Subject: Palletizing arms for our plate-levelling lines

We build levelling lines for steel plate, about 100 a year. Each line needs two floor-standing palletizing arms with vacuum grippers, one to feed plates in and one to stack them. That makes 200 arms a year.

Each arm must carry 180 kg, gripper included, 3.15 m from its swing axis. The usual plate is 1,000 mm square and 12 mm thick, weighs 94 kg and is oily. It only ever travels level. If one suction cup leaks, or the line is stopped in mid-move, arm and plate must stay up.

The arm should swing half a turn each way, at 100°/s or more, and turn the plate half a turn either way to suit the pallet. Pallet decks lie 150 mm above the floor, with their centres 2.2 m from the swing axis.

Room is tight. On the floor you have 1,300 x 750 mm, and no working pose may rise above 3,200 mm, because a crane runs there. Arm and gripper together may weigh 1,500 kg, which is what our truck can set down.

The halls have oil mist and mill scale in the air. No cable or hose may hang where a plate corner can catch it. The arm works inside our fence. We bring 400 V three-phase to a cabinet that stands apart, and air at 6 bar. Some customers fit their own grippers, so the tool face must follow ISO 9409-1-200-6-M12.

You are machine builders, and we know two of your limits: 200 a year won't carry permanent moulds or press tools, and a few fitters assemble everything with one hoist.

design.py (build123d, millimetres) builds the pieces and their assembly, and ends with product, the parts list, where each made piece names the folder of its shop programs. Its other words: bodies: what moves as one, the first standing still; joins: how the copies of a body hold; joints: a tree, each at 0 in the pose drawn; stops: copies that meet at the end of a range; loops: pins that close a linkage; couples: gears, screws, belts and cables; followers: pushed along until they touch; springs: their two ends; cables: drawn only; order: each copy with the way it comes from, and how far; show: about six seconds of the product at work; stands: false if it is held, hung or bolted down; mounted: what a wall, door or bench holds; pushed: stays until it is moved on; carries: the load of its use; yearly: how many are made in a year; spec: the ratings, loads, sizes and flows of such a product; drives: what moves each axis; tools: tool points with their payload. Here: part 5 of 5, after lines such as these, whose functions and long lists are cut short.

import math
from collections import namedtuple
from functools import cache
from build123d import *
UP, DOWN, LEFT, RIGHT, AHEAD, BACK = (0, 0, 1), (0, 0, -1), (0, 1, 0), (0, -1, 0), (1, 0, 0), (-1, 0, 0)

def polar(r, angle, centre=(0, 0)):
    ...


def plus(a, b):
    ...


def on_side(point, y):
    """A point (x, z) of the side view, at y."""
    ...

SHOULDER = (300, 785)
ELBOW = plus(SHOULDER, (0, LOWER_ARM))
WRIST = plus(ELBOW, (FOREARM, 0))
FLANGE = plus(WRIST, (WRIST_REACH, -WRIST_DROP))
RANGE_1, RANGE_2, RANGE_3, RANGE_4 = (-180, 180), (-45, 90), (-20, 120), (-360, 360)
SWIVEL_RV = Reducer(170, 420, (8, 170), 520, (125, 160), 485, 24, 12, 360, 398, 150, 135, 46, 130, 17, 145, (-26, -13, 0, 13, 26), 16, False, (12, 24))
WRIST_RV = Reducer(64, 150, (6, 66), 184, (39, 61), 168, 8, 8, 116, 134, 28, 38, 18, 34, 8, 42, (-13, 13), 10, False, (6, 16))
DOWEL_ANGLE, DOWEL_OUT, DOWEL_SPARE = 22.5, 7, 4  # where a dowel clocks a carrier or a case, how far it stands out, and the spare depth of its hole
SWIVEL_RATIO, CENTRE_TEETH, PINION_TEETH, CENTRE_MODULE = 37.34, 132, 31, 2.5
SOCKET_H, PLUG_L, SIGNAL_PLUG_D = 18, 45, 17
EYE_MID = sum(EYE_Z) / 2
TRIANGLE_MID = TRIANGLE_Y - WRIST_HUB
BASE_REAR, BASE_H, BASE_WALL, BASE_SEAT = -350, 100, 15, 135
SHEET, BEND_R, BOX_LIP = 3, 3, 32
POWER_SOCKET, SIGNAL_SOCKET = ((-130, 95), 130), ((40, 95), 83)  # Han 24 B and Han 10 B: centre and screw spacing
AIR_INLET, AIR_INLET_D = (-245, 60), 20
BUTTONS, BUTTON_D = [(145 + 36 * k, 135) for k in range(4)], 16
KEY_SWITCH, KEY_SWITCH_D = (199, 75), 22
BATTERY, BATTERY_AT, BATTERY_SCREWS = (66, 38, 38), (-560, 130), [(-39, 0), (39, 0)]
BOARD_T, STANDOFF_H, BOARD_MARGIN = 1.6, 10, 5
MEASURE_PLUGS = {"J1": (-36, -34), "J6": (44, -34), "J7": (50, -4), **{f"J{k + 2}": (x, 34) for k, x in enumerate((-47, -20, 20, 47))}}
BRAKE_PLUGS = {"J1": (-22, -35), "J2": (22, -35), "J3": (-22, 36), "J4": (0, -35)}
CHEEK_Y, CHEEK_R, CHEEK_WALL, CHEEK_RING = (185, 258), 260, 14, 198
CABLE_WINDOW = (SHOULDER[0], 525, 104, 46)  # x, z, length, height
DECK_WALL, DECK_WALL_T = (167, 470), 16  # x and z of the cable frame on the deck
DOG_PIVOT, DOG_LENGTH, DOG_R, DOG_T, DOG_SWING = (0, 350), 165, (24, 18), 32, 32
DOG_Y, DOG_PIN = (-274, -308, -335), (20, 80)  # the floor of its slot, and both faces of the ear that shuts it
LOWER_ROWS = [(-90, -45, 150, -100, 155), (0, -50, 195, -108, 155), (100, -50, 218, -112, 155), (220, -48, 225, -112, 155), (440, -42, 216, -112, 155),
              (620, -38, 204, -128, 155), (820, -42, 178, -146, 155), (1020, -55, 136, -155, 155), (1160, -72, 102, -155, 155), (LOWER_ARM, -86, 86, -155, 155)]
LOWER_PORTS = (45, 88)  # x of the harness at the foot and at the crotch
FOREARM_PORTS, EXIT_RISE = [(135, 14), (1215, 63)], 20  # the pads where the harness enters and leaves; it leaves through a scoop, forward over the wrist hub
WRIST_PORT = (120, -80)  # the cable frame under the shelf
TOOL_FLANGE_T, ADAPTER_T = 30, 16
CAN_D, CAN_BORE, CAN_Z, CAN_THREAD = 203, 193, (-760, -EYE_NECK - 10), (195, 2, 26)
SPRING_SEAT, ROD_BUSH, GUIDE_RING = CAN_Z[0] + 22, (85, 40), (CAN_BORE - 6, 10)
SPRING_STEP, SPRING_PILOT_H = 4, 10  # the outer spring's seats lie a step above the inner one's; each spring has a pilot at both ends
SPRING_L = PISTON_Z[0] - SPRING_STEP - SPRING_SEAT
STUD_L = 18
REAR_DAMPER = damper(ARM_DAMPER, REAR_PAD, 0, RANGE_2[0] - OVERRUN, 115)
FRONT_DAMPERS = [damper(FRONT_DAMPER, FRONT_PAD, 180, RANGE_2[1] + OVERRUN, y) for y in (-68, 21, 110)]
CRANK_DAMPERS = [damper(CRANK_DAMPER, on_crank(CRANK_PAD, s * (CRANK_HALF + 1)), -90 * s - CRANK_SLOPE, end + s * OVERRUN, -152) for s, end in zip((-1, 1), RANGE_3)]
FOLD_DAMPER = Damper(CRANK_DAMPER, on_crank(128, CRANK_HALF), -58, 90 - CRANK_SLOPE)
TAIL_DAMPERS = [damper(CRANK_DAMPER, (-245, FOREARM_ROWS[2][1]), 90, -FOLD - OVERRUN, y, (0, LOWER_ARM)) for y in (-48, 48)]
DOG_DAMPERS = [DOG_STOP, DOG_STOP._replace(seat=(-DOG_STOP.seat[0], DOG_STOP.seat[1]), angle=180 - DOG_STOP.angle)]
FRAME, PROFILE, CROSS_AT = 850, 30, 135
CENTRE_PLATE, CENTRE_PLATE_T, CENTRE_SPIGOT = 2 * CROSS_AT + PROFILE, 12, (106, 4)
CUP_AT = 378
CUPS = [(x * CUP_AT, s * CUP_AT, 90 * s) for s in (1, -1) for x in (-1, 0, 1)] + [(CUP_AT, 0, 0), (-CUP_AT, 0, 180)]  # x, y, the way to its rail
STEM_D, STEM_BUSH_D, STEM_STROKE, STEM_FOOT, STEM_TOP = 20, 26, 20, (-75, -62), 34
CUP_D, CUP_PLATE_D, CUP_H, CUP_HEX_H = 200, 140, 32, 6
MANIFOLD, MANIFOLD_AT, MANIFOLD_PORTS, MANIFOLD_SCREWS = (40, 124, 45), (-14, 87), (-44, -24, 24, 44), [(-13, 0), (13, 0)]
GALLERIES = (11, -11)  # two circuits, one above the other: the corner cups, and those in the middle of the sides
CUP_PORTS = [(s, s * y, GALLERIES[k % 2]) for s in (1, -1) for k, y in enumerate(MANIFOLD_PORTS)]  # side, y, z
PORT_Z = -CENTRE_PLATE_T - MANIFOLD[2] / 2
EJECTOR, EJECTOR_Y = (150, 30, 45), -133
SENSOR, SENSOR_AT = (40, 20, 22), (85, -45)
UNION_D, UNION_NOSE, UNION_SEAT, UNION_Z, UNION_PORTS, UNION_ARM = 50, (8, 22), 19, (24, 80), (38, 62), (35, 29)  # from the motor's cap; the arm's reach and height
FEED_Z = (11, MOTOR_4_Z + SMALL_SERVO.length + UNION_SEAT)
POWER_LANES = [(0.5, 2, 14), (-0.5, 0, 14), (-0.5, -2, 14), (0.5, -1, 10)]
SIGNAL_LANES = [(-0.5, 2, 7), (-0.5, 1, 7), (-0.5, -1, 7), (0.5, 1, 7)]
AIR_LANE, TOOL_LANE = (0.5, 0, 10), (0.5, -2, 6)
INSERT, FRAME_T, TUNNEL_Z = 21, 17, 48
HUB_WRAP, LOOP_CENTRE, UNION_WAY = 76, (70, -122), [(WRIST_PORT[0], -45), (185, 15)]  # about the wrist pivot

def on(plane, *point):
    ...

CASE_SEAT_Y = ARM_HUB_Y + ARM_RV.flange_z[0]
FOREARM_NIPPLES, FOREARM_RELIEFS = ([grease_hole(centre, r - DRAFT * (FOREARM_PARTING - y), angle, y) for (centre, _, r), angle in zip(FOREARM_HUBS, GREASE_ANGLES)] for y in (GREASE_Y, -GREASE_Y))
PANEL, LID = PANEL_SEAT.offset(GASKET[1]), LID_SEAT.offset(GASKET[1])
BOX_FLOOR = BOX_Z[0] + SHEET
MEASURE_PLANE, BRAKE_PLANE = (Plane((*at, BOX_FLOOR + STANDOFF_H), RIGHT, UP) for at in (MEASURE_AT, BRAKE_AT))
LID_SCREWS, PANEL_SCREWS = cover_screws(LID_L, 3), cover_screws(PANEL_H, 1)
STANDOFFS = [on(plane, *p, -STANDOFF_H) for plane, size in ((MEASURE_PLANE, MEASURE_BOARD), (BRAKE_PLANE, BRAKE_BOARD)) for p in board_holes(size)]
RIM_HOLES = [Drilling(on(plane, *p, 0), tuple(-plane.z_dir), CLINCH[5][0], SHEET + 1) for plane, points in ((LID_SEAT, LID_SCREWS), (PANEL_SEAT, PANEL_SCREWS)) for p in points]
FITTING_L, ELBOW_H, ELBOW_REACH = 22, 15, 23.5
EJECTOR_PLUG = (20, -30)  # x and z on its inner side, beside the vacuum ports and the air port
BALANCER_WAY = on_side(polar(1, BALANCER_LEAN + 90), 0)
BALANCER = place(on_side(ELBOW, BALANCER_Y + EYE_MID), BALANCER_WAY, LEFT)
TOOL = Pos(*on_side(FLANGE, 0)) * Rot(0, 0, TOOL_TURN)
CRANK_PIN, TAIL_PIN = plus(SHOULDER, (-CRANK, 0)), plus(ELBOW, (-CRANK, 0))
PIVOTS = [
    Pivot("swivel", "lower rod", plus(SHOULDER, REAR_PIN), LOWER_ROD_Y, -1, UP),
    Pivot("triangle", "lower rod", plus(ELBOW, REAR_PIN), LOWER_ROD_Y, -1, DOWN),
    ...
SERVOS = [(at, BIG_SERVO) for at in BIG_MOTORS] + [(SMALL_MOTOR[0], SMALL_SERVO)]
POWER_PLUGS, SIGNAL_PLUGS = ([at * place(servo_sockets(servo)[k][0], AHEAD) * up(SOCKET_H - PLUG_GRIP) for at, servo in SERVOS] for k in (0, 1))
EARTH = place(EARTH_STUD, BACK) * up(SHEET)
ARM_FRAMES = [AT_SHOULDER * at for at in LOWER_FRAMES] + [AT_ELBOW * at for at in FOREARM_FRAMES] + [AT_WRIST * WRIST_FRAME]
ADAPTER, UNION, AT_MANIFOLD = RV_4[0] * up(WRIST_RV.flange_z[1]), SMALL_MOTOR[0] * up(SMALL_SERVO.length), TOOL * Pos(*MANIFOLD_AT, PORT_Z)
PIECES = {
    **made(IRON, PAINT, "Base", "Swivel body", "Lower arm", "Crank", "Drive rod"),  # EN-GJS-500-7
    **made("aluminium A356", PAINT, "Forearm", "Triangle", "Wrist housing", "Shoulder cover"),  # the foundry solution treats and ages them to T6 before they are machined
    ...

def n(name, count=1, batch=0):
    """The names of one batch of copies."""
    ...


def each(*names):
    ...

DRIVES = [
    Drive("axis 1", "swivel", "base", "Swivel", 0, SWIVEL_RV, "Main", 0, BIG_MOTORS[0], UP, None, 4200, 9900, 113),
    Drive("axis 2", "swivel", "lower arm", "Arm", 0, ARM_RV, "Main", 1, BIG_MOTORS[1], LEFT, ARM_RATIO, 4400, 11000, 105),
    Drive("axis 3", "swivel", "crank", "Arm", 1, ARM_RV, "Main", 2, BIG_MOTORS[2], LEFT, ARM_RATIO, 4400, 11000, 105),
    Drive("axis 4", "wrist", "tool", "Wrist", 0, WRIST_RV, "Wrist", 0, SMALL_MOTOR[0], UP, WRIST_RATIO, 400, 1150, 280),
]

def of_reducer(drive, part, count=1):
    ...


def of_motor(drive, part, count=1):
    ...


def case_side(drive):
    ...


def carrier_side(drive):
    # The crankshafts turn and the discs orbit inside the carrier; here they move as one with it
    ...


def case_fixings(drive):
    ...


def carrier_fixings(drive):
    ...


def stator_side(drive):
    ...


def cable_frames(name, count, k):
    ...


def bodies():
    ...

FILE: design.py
JOINS = [
    ["Deck seal-1", "Swivel body-1", "press"], ["Balancer bush-1", "Balancer gland-1", "press"], ["Tool dowel-1", "Tool flange-1", "press"], ["Centre gear bearing-2", "Swivel body-1", "press"],
    *[[f"Hub seal-{k}", f"Hub gland-{k}", "press"] for k in range(1, 6)],
    ["Feed tube seal-1", "Wrist motor rotor-1", "press"], ["Feed tube seal-2", "Wrist motor cap-1", "press"],
    *[[f"Stem bush-{k}", f"Cup bracket-{k}", "press"] for k in range(1, 9)],
    *[[cup, hub, "press"] for k, hub in enumerate(each("Forearm", "Forearm", "Triangle")) for cup in n("Hub bearing cup", 2, k)],
    *[[f"Rod bearing {ring}-{k + 1}", f"{host}-{k + 1}", "press"] for k in range(len(PIVOTS)) for ring, host in (("outer", "Rod eye"), ("inner", "Rod pin"))],
    *[[ring, host, "press"] for ring, host in zip(n("Drive bearing outer", 3), each("Drive rod", "Drive rod", "Lower arm"))],
    *[[pin, host, "press"] for pin, host in zip(n("Reducer dowel", 5), each("Base", "Lower arm", "Crank", "Swivel body", "Swivel body"))],
    ["Wrist dowel-1", "Tool flange-1", "press"], ["Shoulder pin-1", "Crank-1", "press"],
    *[[nut, "Box rim-1", "press"] for nut in n("Box nut", len(RIM_HOLES))],
    *[[nut, "Connector plate-1", "press"] for nut in n("Socket nut", 8)],
    # MAG welds all round
    *[[f"Rod eye-{k + 1}", to, "weld"] for k, to in enumerate(each("Lower rod tube", "Lower rod tube", "Upper rod tube", "Upper rod tube", "Balancer head", "Piston rod"))],
    ["Balancer head-1", "Balancer can-1", "weld"], ["Box rim-1", "Rear box-1", "weld"],
]


# ---- Joints ----
def hinge(name, fixed, moves, at, axis=LEFT, **more):
    return {"name": name, "type": "hinge", "on": fixed, "moves": moves, "at": at, "axis": axis, **more}


def pin_centre(k):
    return on_side(PIVOTS[k].point, PIVOTS[k].y + PIVOTS[k].s * EYE_MID)


def at_tool(*point):
    return on(Plane(TOOL), *point)


# The controller, and dampers behind it, keep axes 2 and 3 within 70 degrees of each other, so each runs its range with the other at the middle of that range
# It also keeps frame and plate out of the robot's own room, which they could reach with the arm drawn right in.
JOINTS = [
    hinge("axis 1", "base", "swivel", (0, 0, BASE_SEAT + SWIVEL_RV.length / 2), UP, range=RANGE_1),
    hinge("axis 2", "swivel", "lower arm", on_side(SHOULDER, CASE_SEAT_Y), range=RANGE_2, after={"axis 3": sum(RANGE_2) / 2}),
    hinge("axis 3", "swivel", "crank", on_side(SHOULDER, -CASE_SEAT_Y), range=RANGE_3, after={"axis 2": sum(RANGE_3) / 2}),
    hinge("elbow", "lower arm", "forearm", on_side(ELBOW, 0)),
    hinge("triangle pivot", "lower arm", "triangle", on_side(ELBOW, TRIANGLE_MID)),
    hinge("wrist pivot", "forearm", "wrist", on_side(WRIST, 0)),
    hinge("axis 4", "wrist", "tool", at_tool(0, 0, TOOL_FLANGE_T + WRIST_RV.length / 2), UP, range=RANGE_4),
    *[hinge(f"{PIVOTS[k].eye_body} pivot", PIVOTS[k].host_body, PIVOTS[k].eye_body, pin_centre(k)) for k in (0, 2, 4)],
    hinge("drive rod pivot", "crank", "drive rod", on_side(CRANK_PIN, 0)),
    {"name": "balancer stroke", "type": "slide", "on": "balancer can", "moves": "balancer rod", "at": on(Plane(BALANCER), 0, 0, CAN_Z[0]), "axis": PIVOTS[4].toward, "range": [-5, 250]},
    {"name": "cup stroke", "type": "slide", "on": "tool", "moves": "cups", "at": at_tool(CUP_AT, 0, 0), "axis": UP, "range": [0, STEM_STROKE]},
    hinge("stop dog", "swivel", "stop dog", on_side(DOG_PIVOT, sum(DOG_Y[:2]) / 2), range=[-DOG_SWING, DOG_SWING]),
    hinge("centre gear", "base", "centre gear", (0, 0, BASE_SEAT + SWIVEL_RV.length / 2), UP),
    *[hinge(f"rotor {k + 1}", drive.fixed, f"rotor {k + 1}", on(Plane(drive.at), 0, 0, 80), drive.axis) for k, drive in enumerate(DRIVES)],
]
# Moments with 180 kg, each at its worst pose: at rest, with axes 2 and 3 reaching full speed in 0.4 s, and the same during a full swing.
#   Axis 1's main bearing is tilted by 12,200, 23,300 and 29,200 N m, of 34,300 allowed. The swing has 3,000 kg m2 at full reach, and takes 0.7 s to full speed there.
#   Axis 2, after the balancer: 2,650, 7,700 and 10,600 N m. Axis 3: 3,100, 7,000 and 8,100 N m. Each has 4,400 rated, 11,000 at peak and 7,700 of brake.
#   The rods take the wrist's overhang, and the crank the forearm's moment, past axis 2, which is left with 5,800 N m of weight.
#   The balancer pulls with 7.5 kN upright and 13 kN at 90 degrees, and gives back 930 N m at 30 degrees, 2,130 at 55 and 3,500 at 90.
COUPLES = [
    {"follows": "centre gear", "drive": "axis 1", "ratio": 1 - SWIVEL_RATIO, "between": ["Centre gear-1", "Centre gear bearing-2"], "unit": True},
    {"follows": "rotor 1", "drive": "centre gear", "ratio": CENTRE_TEETH / PINION_TEETH * SWIVEL_RATIO / (1 - SWIVEL_RATIO), "between": ["Swivel input gear-1", "Centre gear-1"], "unit": True},
    *[{"follows": f"rotor {k + 1}", "drive": drive.joint, "ratio": drive.ratio, "between": of_reducer(drive, "input gear") + of_reducer(drive, "reducer crankshaft", 3)[:1], "unit": True}
      for k, drive in enumerate(DRIVES) if drive.ratio],
]


# ---- Order of assembly ----
def put(names, way=None, travel=0):
    return {"put": [names] if isinstance(names, str) else names, **({"from": way, "travel": travel} if way else {})}


def group(name, *stages):
    return {"group": name, "steps": list(stages)}


def opposite(way):
    return tuple(-v for v in way)


def motor_steps(k):
    drive = DRIVES[k]
    out, sideways = tuple(Plane(drive.at).z_dir), tuple(Plane(drive.at).x_dir)
    seals = [put("Feed tube seal-1", opposite(out), 10), put("Feed tube seal-2", out, 10)] if SERVOS[k][1].bore else []
    return [
        group(f"motor {k + 1}", put(stator_side(drive) + of_motor(drive, "motor rotor")), *seals, put(of_motor(drive, "motor key"), sideways, 20), put(of_motor(drive, "motor O-ring"), opposite(out), 50),
              put(of_reducer(drive, "input gear"), opposite(out), 50), put(of_reducer(drive, "gear screw"), sideways if SERVOS[k][1].bore else opposite(out), 70)),
        put(f"@motor {k + 1}", out, 260), put(of_motor(drive, "motor screw", 4), out, 300), put(of_motor(drive, "power plug") + n("Signal plug", 1, k), sideways, 20),
    ]


def roller_bearing(name, k, way):
    return put(n(f"{name} bearing outer", 1, k) + n(f"{name} bearing inner", 1, k), way, 60)


def eye_steps(*pivots):
    """On the bench: the bearing is pressed into the eye, and the pin into the bearing while its inner ring is supported."""
    return [stage for k in pivots for stage in (roller_bearing("Rod", k, (0, PIVOTS[k].s, 0)), put(n("Rod pin", 1, k), (0, -PIVOTS[k].s, 0), 60))]


def pivot_steps(*pivots):
    parts = (("Pin washer", 1, 20), ("Pin screw", 1, 115), ("Eye cap", 1, 20), ("Eye screw", 4, 25))
    return [put(n(name, count, k), (0, PIVOTS[k].s, 0), travel) for k in pivots for name, count, travel in parts]


def keeper_steps(k):
    return [roller_bearing("Drive", k, RIGHT), put(n("Bearing keeper", 1, k), RIGHT, 20), put(n("Keeper screw", 4, k), RIGHT, 25)]


def clevis_steps(k):
    return [put(n("Clevis pin", 1, k), RIGHT, 100), put(n("Clevis screw", 4, k), RIGHT, 25), put(n("Clevis sleeve", 1, k), LEFT, 45), put(n("Sleeve screw", 1, k), LEFT, 55)]


def gland_steps(k):
    """The gland keeps its cone in the cup until the shaft comes."""
    way = (LEFT, RIGHT)[k % 2]
    return [group(f"gland {k + 1}", put(n("Hub gland", 1, k)), put(n("Hub seal", 1, k), opposite(way), 20)),
            *[put(names, way, 40) for names in (n("Hub bearing cone", 1, k), f"@gland {k + 1}", n("Gland screw", 6, k))]]


def hub_cup_steps(k):
    return [put(n(name, 1, k), (LEFT, RIGHT)[k % 2], 50) for name in ("Hub shim", "Hub bearing cup")]


def reducer_steps(k):
    """A shoulder reducer is screwed to its cheek before anything hangs on it."""
    drive, way = DRIVES[k + 1], (LEFT, RIGHT)[k]
    return [group(f"reducer {k + 2}", put(case_side(drive) + carrier_side(drive)), put(n("Inner carrier O-ring", 1, k) + n("Outer carrier O-ring", 1, k), opposite(way), 20), put(of_reducer(drive, "O-ring"), way, 50)),
            put(f"Reducer dowel-{k + 4}", way, 60), put(f"@reducer {k + 2}", way, 150), put(case_fixings(drive), way, 90)]


def shoulder_steps(k):
    way = (LEFT, RIGHT)[k]
    return [put(n("Arm bolt washer", 9, k), way, 30), put(carrier_fixings(DRIVES[k + 1]), way, 150), put(n("Shoulder cover", 1, k), way, 60), put(n("Shoulder cover screw", 8, k) + n("Oil plug", 2, k + 1), way, 50)]


def damper_steps(names, stops):
    return [put(name, on_side(polar(1, stop.angle), 0), STUD_L + 2) for name, stop in zip(names, stops)]


def frame_steps(k):
    way = tuple(Plane(ARM_FRAMES[k]).z_dir)
    return [put(cable_frames("Arm", 1, k), way, 20), put(n("Cable frame screw", 2, k + 2), way, 30)]


def order():
    tool_x, tool_y, panel = tuple(Plane(TOOL).x_dir), tuple(Plane(TOOL).y_dir), tuple(PANEL.z_dir)
    first, last, on_lid = DRIVES[0], DRIVES[3], len(LID_SCREWS)
    swivel = [
        group("swivel", put("Swivel body-1"), put("Swivel O-ring-1", DOWN, 30), put(case_side(first) + carrier_side(first) + each("Centre gear") + n("Centre gear bearing", 2), DOWN, 150), put(case_fixings(first), DOWN, 60),
              put("Stop dog-1", DOWN, 110), put("Dog pin-1", RIGHT, 100), put("Dog screw-1", DOWN, 25), *damper_steps(each("Damper") + n("Front damper", len(FRONT_DAMPERS)) + n("Crank damper", 2), [REAR_DAMPER, *FRONT_DAMPERS, *CRANK_DAMPERS])),
        put("Base-1"), put(each("Cable tube", "Reducer dowel", "Sump O-ring"), UP, 30), put("Tube O-ring-1", UP, 290), put("Sump plug-1", AHEAD, 20), *damper_steps(n("Swivel damper", 2), DOG_DAMPERS),
        put("@swivel", UP, 320), put(carrier_fixings(first), DOWN, 70), put("Deck seal-1", UP, 40), put(n("Oil plug", 2), UP, 30),
        put(cable_frames("Base", 1, 1), BACK, 20), put(n("Cable frame screw", 4), BACK, 30), *motor_steps(0),
        group("crank", put("Crank-1"), put(["Shoulder pin-1", "Reducer dowel-3"], RIGHT, 110), *damper_steps(each("Fold damper"), [FOLD_DAMPER])),
        group("lower arm", put("Lower arm-1"), put("Reducer dowel-2", LEFT, 30), *keeper_steps(2), *frame_steps(0), *frame_steps(1), *damper_steps(n("Fold damper", 3)[1:], TAIL_DAMPERS), put("@crank", RIGHT, 60)),
        *reducer_steps(0), {"put": ["@lower arm"], "path": [(0, -DOWEL_OUT - 0.5, 0), (0, 0, -32), (850, 0, 0)]}, *shoulder_steps(0), *reducer_steps(1), *shoulder_steps(1), *motor_steps(1), *motor_steps(2),
    ]
    elbow = [
        group("forearm", put("Forearm-1"), *[stage for k, spacer in ((0, "Elbow spacer-1"), (2, "Hub spacer-1")) for stage in (
            *hub_cup_steps(k), *gland_steps(k), put(spacer, RIGHT, 150), *hub_cup_steps(k + 1), *gland_steps(k + 1))],
              *[put(name, opposite(hole.along), 15) for name, hole in zip(n("Grease nipple", 2) + n("Relief valve", 2), FOREARM_NIPPLES + FOREARM_RELIEFS)], *frame_steps(2), *frame_steps(3)),
        put("@forearm", UP, 250), put("Elbow shaft-1", LEFT, 500), put(n("Shaft screw", 6), LEFT, 40), put("Elbow sleeve-1", RIGHT, 260),
        group("drive rod", put("Drive rod-1"), *keeper_steps(0), *keeper_steps(1)), put("@drive rod", BACK, 200), *clevis_steps(0), *clevis_steps(1),
    ]
    wrist = [
        group("feed tube", put("Feed tube-1"), put("Feed tube O-ring-1", DOWN, 20)),
        group("flange", put("Tool flange-1"), put(each("Drain O-ring", "Wrist dowel"), UP, 25), put("@feed tube", UP, 30), put("Feed tube nut-1", DOWN, 20)),
        group("wrist", put("Wrist housing-1"), *frame_steps(4), put("Motor adapter-1", DOWN, 110), put("Wrist O-ring-1", DOWN, 60), put(case_side(last) + carrier_side(last), DOWN, 90), put(case_fixings(last), DOWN, 90),
              put("@flange", DOWN, 340), put(carrier_fixings(last) + each("Drain plug", "Tool dowel"), DOWN, 40), put(n("Filler plug", 2), UP, 20)),
        put("@wrist", AHEAD, 200), put("Wrist shaft-1", LEFT, 260), put(n("Shaft screw", 6, 1), LEFT, 40), put("Wrist sleeve-1", RIGHT, 90), put("Lock nut-2", RIGHT, 30),
        put("Wrist cap-1", RIGHT, 30), put(n("Gland screw", 6, 6), RIGHT, 30), *motor_steps(3),
        put(each("Union rotor", "Union stator"), UP, 30), put("Union screw-1", UP, 40),
        group("upper rod", put("Upper rod tube-1"), put("Rod eye-3", BACK, 30), put("Rod eye-4", AHEAD, 30), *eye_steps(2, 3)), put("@upper rod", RIGHT, 80), *pivot_steps(3),
        # The triangle slides along the elbow shaft, and over the last 20 mm onto the upper rod's pin as well.
        group("triangle", put("Triangle-1"), *hub_cup_steps(4), *gland_steps(4), put("Hub spacer-2", RIGHT, 130), *hub_cup_steps(5), put(["Grease nipple-3", "Relief valve-3"], DOWN, 15)),
        put("@triangle", RIGHT, 170), put("Hub bearing cone-6", RIGHT, 50), put("Lock nut-1", RIGHT, 30), put("Triangle cap-1", RIGHT, 30), put(n("Gland screw", 6, 5), RIGHT, 30), *pivot_steps(2),
        group("lower rod", put("Lower rod tube-1"), put("Rod eye-1", DOWN, 30), put("Rod eye-2", UP, 30), *eye_steps(0, 1)), put("@lower rod", RIGHT, 80), *pivot_steps(0, 1),
    ]
    balancer = [
        group("can", put("Balancer can-1"), put("Balancer head-1", BALANCER_WAY, 30), put("Rod eye-5", BALANCER_WAY, 30), put(n("Jack plug", 2), BALANCER_WAY, 30), *eye_steps(4)),
        group("piston rod", put("Piston rod-1"), put("Rod eye-6", opposite(BALANCER_WAY), 30), *eye_steps(5)),
        group("can gland", put("Balancer gland-1"), put("Balancer bush-1", opposite(BALANCER_WAY), 60)),
        # A press squeezes the springs while the gland is screwed into the can
        group("balancer", put("@piston rod"), put("@can gland", BALANCER_WAY, 670), put("Spring guide-1", BALANCER_WAY, 640), put(each("Inner spring", "Outer spring"), BALANCER_WAY, 640), put("Piston-1", BALANCER_WAY, 30),
              put(n("Piston screw", 6), BALANCER_WAY, 50), put("Guide ring-1", LEFT, 110), put("Guide ring-2", RIGHT, 110), put("@can", BALANCER_WAY, 700)),
        put("@balancer", LEFT, 150), *pivot_steps(4, 5),
    ]
    nuts, washers = n("Box nut", len(RIM_HOLES)), n("Cover washer", len(RIM_HOLES))
    box = [
        group("rim", put("Box rim-1"), put(nuts[:on_lid], DOWN, 5), put(nuts[on_lid:], opposite(panel), 5)), group("box", put("Rear box-1"), put("@rim", UP, 200)),
        put("@box", BACK, 60), *[put(names, BACK, 420) for names in (n("Box washer", 4), n("Box screw", 4), *each("Earth terminal", "Toothed washer", "Earth screw"))],
        *[{"put": names, "path": [(-60, 0, 0), (0, 0, 200)]} for names in (each("Frame gasket"), cable_frames("Base", 1, 0), n("Box frame screw", 4))],
        put(n("Standoff", len(STANDOFFS)), UP, 200),
        put(each("Measurement board", "Brake board", "Encoder battery"), UP, 200), put(n("Board screw", len(STANDOFFS)) + n("Battery screw", 2), UP, 200),
        group("panel", put("Connector plate-1"), put(n("Socket nut", 8), opposite(panel), 10), put(each("Power socket", "Signal socket", "Air inlet", "Key switch") + n("Release button", 4), panel, 50),
              put(n("Socket screw", 8), panel, 40), put(n("Button nut", 4) + each("Air inlet nut", "Key switch nut"), opposite(panel), 40)),
        put("Panel gasket-1", panel, 20), put("@panel", panel, 60), put(washers[on_lid:], panel, 20), put(n("Panel screw", len(PANEL_SCREWS)), panel, 20),
        put("Lid gasket-1", UP, 15), put("Box lid-1", UP, 15), put(washers[:on_lid], UP, 20), put(n("Lid screw", on_lid), UP, 20),
    ]
    tool = [
        *[group(f"side rail {k + 1}", put(n("Side rail", 1, k)), put(n("Bracket nut", 6, k), tool_x, FRAME)) for k in (0, 1)],
        *[group(f"rung {k + 1}", put(n("Short rail", 1, k)), put(n("Rail screw", 1, first), opposite(out), 30), put(n("Rail screw", 1, first + 2), out, 30))
          for k, (first, out) in enumerate(zip((0, 1, 4, 5), 2 * [tool_x] + 2 * [opposite(tool_x)]))],
        *[group(f"ladder {k + 1}", put(n("Cross rail", 1, 2 * k)), put(f"@rung {2 * k + 1}", opposite(tool_y), 300), put(f"@rung {2 * k + 2}", tool_y, 300), put(n("Cross rail", 1, 2 * k + 1), tool_y, FRAME),
                put(n("Plate nut", 4, k) + n("Bracket nut", 2, 6 + k), tool_y, 550), put(n("Rail screw", 2, 4 + k), tool_y, 30), put(n("Rail screw", 2, 6 + k), opposite(tool_y), 30)) for k in (0, 1)],
        group("manifold", put("Manifold-1"), put(n("Hose fitting", 4), tool_x, 20), put(n("Hose fitting", 4, 1), opposite(tool_x), 20), put(n("Vacuum fitting", 2), opposite(tool_y), 20)),
        group("tool", put("Centre plate-1"), put("@ladder 1", DOWN, 30), put(n("Plate screw", 4), UP, 30), put("@ladder 2", DOWN, 30), put(n("Plate screw", 4, 1), UP, 30),
              put("@side rail 1", tool_x, FRAME + 10), put("@side rail 2", tool_x, FRAME + 10),
              put(n("Cup bracket", 8), UP, 30), put(n("Bracket screw", 16) + n("Stem bush", 8), UP, 40), put(n("Stem spring", 8), DOWN, 60), put(n("Cup stem", 8), DOWN, 115), put(n("Stem nut", 8), UP, 30),
              put(n("Stem elbow", 8), UP, 20), put(n("Cup sealing ring", 8), DOWN, 20), put(n("Cup fitting", 8) + n("Suction cup", 8), DOWN, 20),
              put("@manifold", DOWN, 50), put(each("Ejector", "Plate sensor"), DOWN, 50), put(n("Manifold screw", 2) + n("Ejector screw", 2) + n("Sensor screw", 2), DOWN, 60)),
        put("@tool", DOWN, 60), put(n("Tool screw", 6), DOWN, 70), put("Steel plate-1", DOWN, 50),
    ]
    return swivel + elbow + wrist + balancer + box + tool


# ---- Harness ----
def cable(d, finish, *course):
    """A cable along straight runs with round bends; a body's name in the course holds for the corners after it."""
    corners, body = [], None
    for item in course:
        if isinstance(item, str):
            body = item
        else:
            corners.append((body, Vector(item)))
    runs = [b[1] - a[1] for a, b in zip(corners, corners[1:])]
    turns = [0, *(math.tan(math.radians(a.get_angle(b)) / 2) for a, b in zip(runs, runs[1:])), 0]
    points = [(*corners[0], runs[0])]
    for k, (body, corner) in enumerate(corners[1:-1], 1):
        if turns[k] < 1e-6:
            points.append((body, corner, runs[k]))
            continue
        radius = min(6 * d, *((runs[i].length - 2) / (turns[i] + turns[i + 1]) for i in (k - 1, k)))
        points += [(body, corner + run.normalized() * s * radius * turns[k], run) for s, run in ((-1, runs[k - 1]), (1, runs[k]))]
    points.append((*corners[-1], runs[-1]))
    return {"d": d, "finish": finish, "through": [[body, tuple(point), tuple(run.normalized())] for body, point, run in points]}


def plug_end(at):
    return on(Plane(at), 0, 0, PLUG_L)


def from_panel(point, depth, run):
    return "base", on(PANEL, *point, SHEET - depth), on(PANEL, *point, SHEET - depth - run)


def onto_board(plane, point, height):
    return on(plane, *point, height), on(plane, *point, BOARD_T)


def through_base(row, column):
    """From the frame in the box, in a slack bow under the base, up the cable tube and on to the frame on the deck.

    0.85 m of cable lie loose between the two, so half a turn of axis 1 twists them 210 degrees a metre; they are robot cables rated for 360."""
    y, low, high, in_tube = INSERT * column, TUNNEL_Z + INSERT * row, DECK_WALL[1] + INSERT * row, (-24 * row, 15 * column)
    return ((BASE_REAR - 80, y, low), (BASE_REAR - FRAME_T, y, low), (BASE_REAR + 50, y, low), (-205, y + 45, low), (-115, in_tube[1], low), (*in_tube, low),
            "swivel", (*in_tube, high), (DECK_WALL[0] - 50, y, high), (DECK_WALL[0], y, high))


def at_wrist(x, y, z):
    return on_side(plus(WRIST, (x, z)), y)


def over_the_wrist(y):
    """From the forearm's last frame over the hub, into a hanging loop and up through the frame under the wrist's shelf.

    Each line has 560 mm between the two frames, and needs 465 at -20 degrees. The hub pays out 186 mm over the range, which lengthens the loop between the cheeks."""
    (x, z), r = LOOP_CENTRE, WRIST_PORT[0] - LOOP_CENTRE[0]
    leaving = [on_side(polar(run, EXIT_RISE, plus(ELBOW, FOREARM_PORTS[1])), y) for run in (-110, 0, (HUB_WRAP - FOREARM_PORTS[1][1]) / math.sin(math.radians(EXIT_RISE)))]
    parting = math.degrees(math.atan2(z, x) + math.acos((HUB_WRAP + r) / math.hypot(x, z)))  # where it leaves the hub
    corners = []
    for centre, radius, first, last in (((0, 0), HUB_WRAP, 90, parting), (LOOP_CENTRE, r, parting + 180, 360)):
        half = (last - first) / 6
        corners += [polar(radius / math.cos(math.radians(half)), first + k * half, centre) for k in (1, 3, 5)]
    return (*leaving, "wrist", *[at_wrist(x, y, z) for x, z in (*corners, WRIST_PORT)])


def up_the_arm(row, column):
    """From the box to the wrist's shelf, with a loop of half a metre between the frames at the shoulder and at the elbow."""
    y, high = INSERT * (column + 0.5), DECK_WALL[1] + INSERT * row
    (foot, crotch), entry = (SHOULDER[0] + x for x in LOWER_PORTS), ELBOW[0] + FOREARM_PORTS[0][0]
    return (*through_base(row, column), (DECK_WALL[0] + 35, INSERT * column, high), (385, y, high), (385, y, 560), "lower arm", (240, y, 560), (240, y, 640), (foot, y, 640), (foot, y, SHOULDER[1] + LOWER_ROWS[0][0] - FRAME_T), (foot, y, 760),
            (crotch, y, 1690), (crotch, y, 1885), (235, y, 1885), (235, y, 1962),
            "forearm", (entry, y, 1962), (entry, y, 2160), (700, y, 2146), (950, y, 2118), *over_the_wrist(y))


def down_the_wrist(y, x, z, reach):
    """From the rotary union, down the feed tube and through the centre plate to the ejector; all of it turns with the tool."""
    top = FEED_Z[1] - UNION_SEAT + UNION_Z[0]
    return "tool", at_tool(0, y, top), at_tool(0, y, 0), at_tool(0, y, z), at_tool(x, -80, z), at_tool(x, EJECTOR_Y + EJECTOR[1] / 2 + reach, z)


def harness():
    power, signal, air = "black rubber", "dark grey rubber", "grey plastic"
    feeds = [from_panel(plus(POWER_SOCKET[0], (x, 0)), 20, 70) for x in (-39, -13, 39, 13)]
    lines = [("base", *onto_board(MEASURE_PLANE, MEASURE_PLUGS[f"J{k + 2}"], 55)[::-1]) for k in range(4)]
    pins = [plus(SIGNAL_SOCKET[0], (x, 0)) for x in (-20, 0, 20)]
    cables = []
    for finish, starts, plugs, lanes, turn in ((power, feeds, POWER_PLUGS, POWER_LANES, 232), (signal, lines, SIGNAL_PLUGS, SIGNAL_LANES, 252)):
        for k, (start, (row, column, d)) in enumerate(zip(starts, lanes)):
            end, y, z = plug_end(plugs[k]), INSERT * column, DECK_WALL[1] + INSERT * row
            if k == 0:
                course = (*through_base(row, column), (turn, y, z), (turn, *end[1:]))
            elif k < 3:
                course = (*through_base(row, column), (end[0], y, z), (end[0], math.copysign(CHEEK_Y[0], end[1]), CABLE_WINDOW[1]), (*end[:2], CABLE_WINDOW[1]))
            else:
                course = (*up_the_arm(row, column), (WRIST[0] + WRIST_PORT[0], *end[1:]))
            cables.append(cable(d, finish, *start, *course, end))
    air_port, lead_port = ([*[at_wrist(x, INSERT * (lane[1] + 0.5), z) for x, z in UNION_WAY], *[on(Plane(UNION), UNION_D / 2 + reach, 0, port) for reach in (50, 10)]]
                           for lane, port in zip((AIR_LANE, TOOL_LANE), UNION_PORTS))
    cell = (BATTERY_AT[0], BATTERY_AT[1] - 5, BOX_FLOOR + BATTERY[2])
    cables += [
        cable(AIR_LANE[2], air, *from_panel(AIR_INLET, 25, 70), *up_the_arm(*AIR_LANE[:2]), *air_port),
        cable(TOOL_LANE[2], signal, *from_panel(pins[0], 20, 70), *up_the_arm(*TOOL_LANE[:2]), *lead_port),
        cable(8, air, *down_the_wrist(-3.2, 0, PORT_Z, 0)),
        cable(6, signal, *down_the_wrist(4.2, EJECTOR_PLUG[0], EJECTOR_PLUG[1] - CENTRE_PLATE_T, 12)),
        cable(8, signal, *from_panel(pins[1], 20, 20), *onto_board(MEASURE_PLANE, MEASURE_PLUGS["J1"], 90)),
        cable(6, signal, *from_panel(pins[2], 20, 25), *onto_board(BRAKE_PLANE, BRAKE_PLUGS["J1"], 90)),
        cable(6, signal, "base", *onto_board(BRAKE_PLANE, BRAKE_PLUGS["J3"], 50)[::-1], *onto_board(MEASURE_PLANE, MEASURE_PLUGS["J6"], 50)),
        *[cable(3, "red plastic", *from_panel(p, 30, 25), *onto_board(BRAKE_PLANE, plus(BRAKE_PLUGS["J2"], (5 * k - 7.5, 0)), 125)) for k, p in enumerate(BUTTONS)],
        cable(4, "red plastic", *from_panel(KEY_SWITCH, 36, 25), *onto_board(BRAKE_PLANE, BRAKE_PLUGS["J4"], 70)),
        cable(3, "red plastic", "base", cell, (*cell[:2], 70), *onto_board(MEASURE_PLANE, MEASURE_PLUGS["J7"], 52)),
        cable(5, "green plastic", *from_panel(plus(POWER_SOCKET[0], (-50, 10)), 20, 40), *[on(Plane(EARTH), 18, 0, z) for z in (50, 1)]),
        *[cable(10, air, "tool", *[at_tool(MANIFOLD_AT[0], y, PORT_Z + z) for y in (EJECTOR_Y + EJECTOR[1] / 2, MANIFOLD_AT[1] - MANIFOLD[1] / 2 - FITTING_L)]) for z in GALLERIES],
        cable(4, signal, "tool", *[at_tool(*p) for p in ((SENSOR_AT[0], SENSOR_AT[1] - SENSOR[1] / 2, -32), (SENSOR_AT[0], -68, -32), (45, -105, -32), (45, EJECTOR_Y + EJECTOR[1] / 2, -32))]),
    ]
    # The cups' hoses come up past the centre plate's edge, at these places, and cross above the frame
    high, rises = STEM_TOP + ELBOW_H, ((100, 184), (112, 196), (88, 204), (76, 210), (-88, 204), (-112, 196), (-100, 184), (-112, -196))
    for (s, port, gallery), way, (x, y) in zip(CUP_PORTS, ((1, -1), (1, 0), (1, 1), (0, 1), (-1, 1), (-1, 0), (-1, -1), (0, -1)), rises):
        mouth, row, z = MANIFOLD_AT[0] + s * (MANIFOLD[0] / 2 + FITTING_L), MANIFOLD_AT[1] + port, PORT_Z + gallery
        cup, inward, under = (CUP_AT * way[0], CUP_AT * way[1]), math.degrees(math.atan2(-way[1], -way[0])), max(z, -34)
        course = [(mouth, row, z), *[(mouth + 8 * s, row, z)] * (z < under), (x, row, under), (x, y, under), (x, y, high), (*polar(70, inward, cup), high), (*polar(ELBOW_REACH, inward, cup), high)]
        cables.append(cable(8, air, "tool", *[at_tool(*p) for p in course]))
    return cables


product = {
    "name": "Four-axis palletizing arm with vacuum frame",
    "yearly": 200,
    "pieces": PIECES,
    "bodies": bodies(),
    "joins": JOINS,
    "joints": JOINTS,
    "loops": [{"between": [PIVOTS[k].eye_body, PIVOTS[k].host_body], "at": pin_centre(k), "axis": LEFT} for k in (1, 3, 5)] + [{"between": ["drive rod", "forearm"], "at": on_side(TAIL_PIN, 0), "axis": LEFT}],
    "couples": COUPLES,
    # The dog also falls back by its own weight
    "followers": [{"joint": "stop dog", "between": ["Stop dog-1", *n("Swivel damper", 2)], "pushed": True}],
    "stops": [{"joint": "cup stroke", "at": 0, "between": ["Stem nut-1", "Stem bush-1"]}, {"joint": "cup stroke", "at": STEM_STROKE, "between": ["Cup stem-1", "Cup bracket-1"]}],
    "springs": [
        *[{"copy": copy, "from": ["balancer can", on(Plane(BALANCER), 0, 0, foot)], "to": ["balancer rod", on(Plane(BALANCER), 0, 0, foot + SPRING_L)]}
          for copy, foot in zip(each("Outer spring", "Inner spring"), (SPRING_SEAT + SPRING_STEP, SPRING_SEAT))],
        *[{"copy": f"Stem spring-{k + 1}", "from": ["cups", at_tool(x, y, STEM_FOOT[1])], "to": ["tool", at_tool(x, y, -CENTRE_PLATE_T)]} for k, (x, y, _) in enumerate(CUPS)],
    ],
    "drives": [{"joint": d.joint, "by": of_motor(d, "motor stator") + of_motor(d, "motor rotor"), "rated": d.rated, "peak": d.peak, "speed": d.speed, "brake": True} for d in DRIVES],
    "tools": [{"on": "Tool flange-1", "at": on_side(FLANGE, 0), "payload_kg": 180}],

    # Rails, all from the cabinet (400 V three-phase, 8 kVA). Its two-channel stop circuit takes the torque off the drives and the 24 V off the brake outputs.
    #   Motors 1 to 3: a 400 V drive each, 16 A rated and 38 A peak; power socket (40 A), 4 x 4 mm2 cable of 14 mm, power plug.
    #   Motor 4: a 400 V drive, 4 A rated and 12 A peak; power socket, 4 x 1.5 mm2 cable of 10 mm up the arm, power plug.
    #   Brakes: 24 V, 3 x 0.8 A and 0.5 A; signal socket, brake board (the cabinet's output or, while the key switch is held, a release button), measurement board, a pair in each 7 mm signal cable.
    #     A 36 V suppressor empties each coil in a few hundredths of a second, and the drives hold their torque until the brakes have shut (stop category 1).
    #   Encoders: 5 V, 4 x 0.1 A from the measurement board's converter; RS-485 pair and supply in each signal cable. The 3.6 V battery keeps their turn counters, at 0.4 mA for over four years.
    #   Tool: 24 V, 0.3 A, kept on in a stop; signal socket, 6 mm cable, slip ring, the ejector's valves and two vacuum switches, 4 mm cable on to the plate sensor.
    #   Air: 6 bar; inlet, 10 mm hose, rotary union, 8 mm hose, twin ejector, a 10 mm hose and a gallery of the manifold for each circuit, an 8 mm hose for each cup, hollow stems.
    #   Earth: power socket to a screw of its own in the base, a core in each motor cable, toothed washers on box, lid and connector plate.
    #   The robot works inside a fence, whose gates are in the stop circuit; it has no guards of its own.
    "cables": harness(),
    "order": order(),
    "show": [
        {"move": {"axis 2": 35, "axis 3": 45}, "seconds": 1.3},
        {"move": {"axis 2": 0, "axis 3": 0}, "seconds": 1.1},
        {"move": {"axis 1": 90, "axis 4": -90}, "seconds": 1.3},
        {"move": {"axis 2": 45, "axis 3": 70}, "seconds": 1.3},
        {"move": {"axis 2": -25, "axis 3": 0}, "seconds": 1.2},
        {"move": {"axis 1": 0, "axis 2": 0, "axis 4": 0}, "seconds": 1.3},
    ],
    "carries": [{"on": ["Tool flange-1"], "newtons": 1770}],
    "stands": False,
    "mounted": ["Base-1"],
    "spec": {
        "grams": 1213000 + 15000,
        # Suction of 0.6 bar below the air outside, given for one of the eight stems
        "flows": [{"of": "air", "bar": 0.6, "in": at_tool(CUP_AT, 0, STEM_FOOT[0] - CUP_HEX_H), "out": at_tool(CUP_AT - ELBOW_REACH + 3, 0, STEM_TOP + ELBOW_H), "bore": 5}],
    },
}
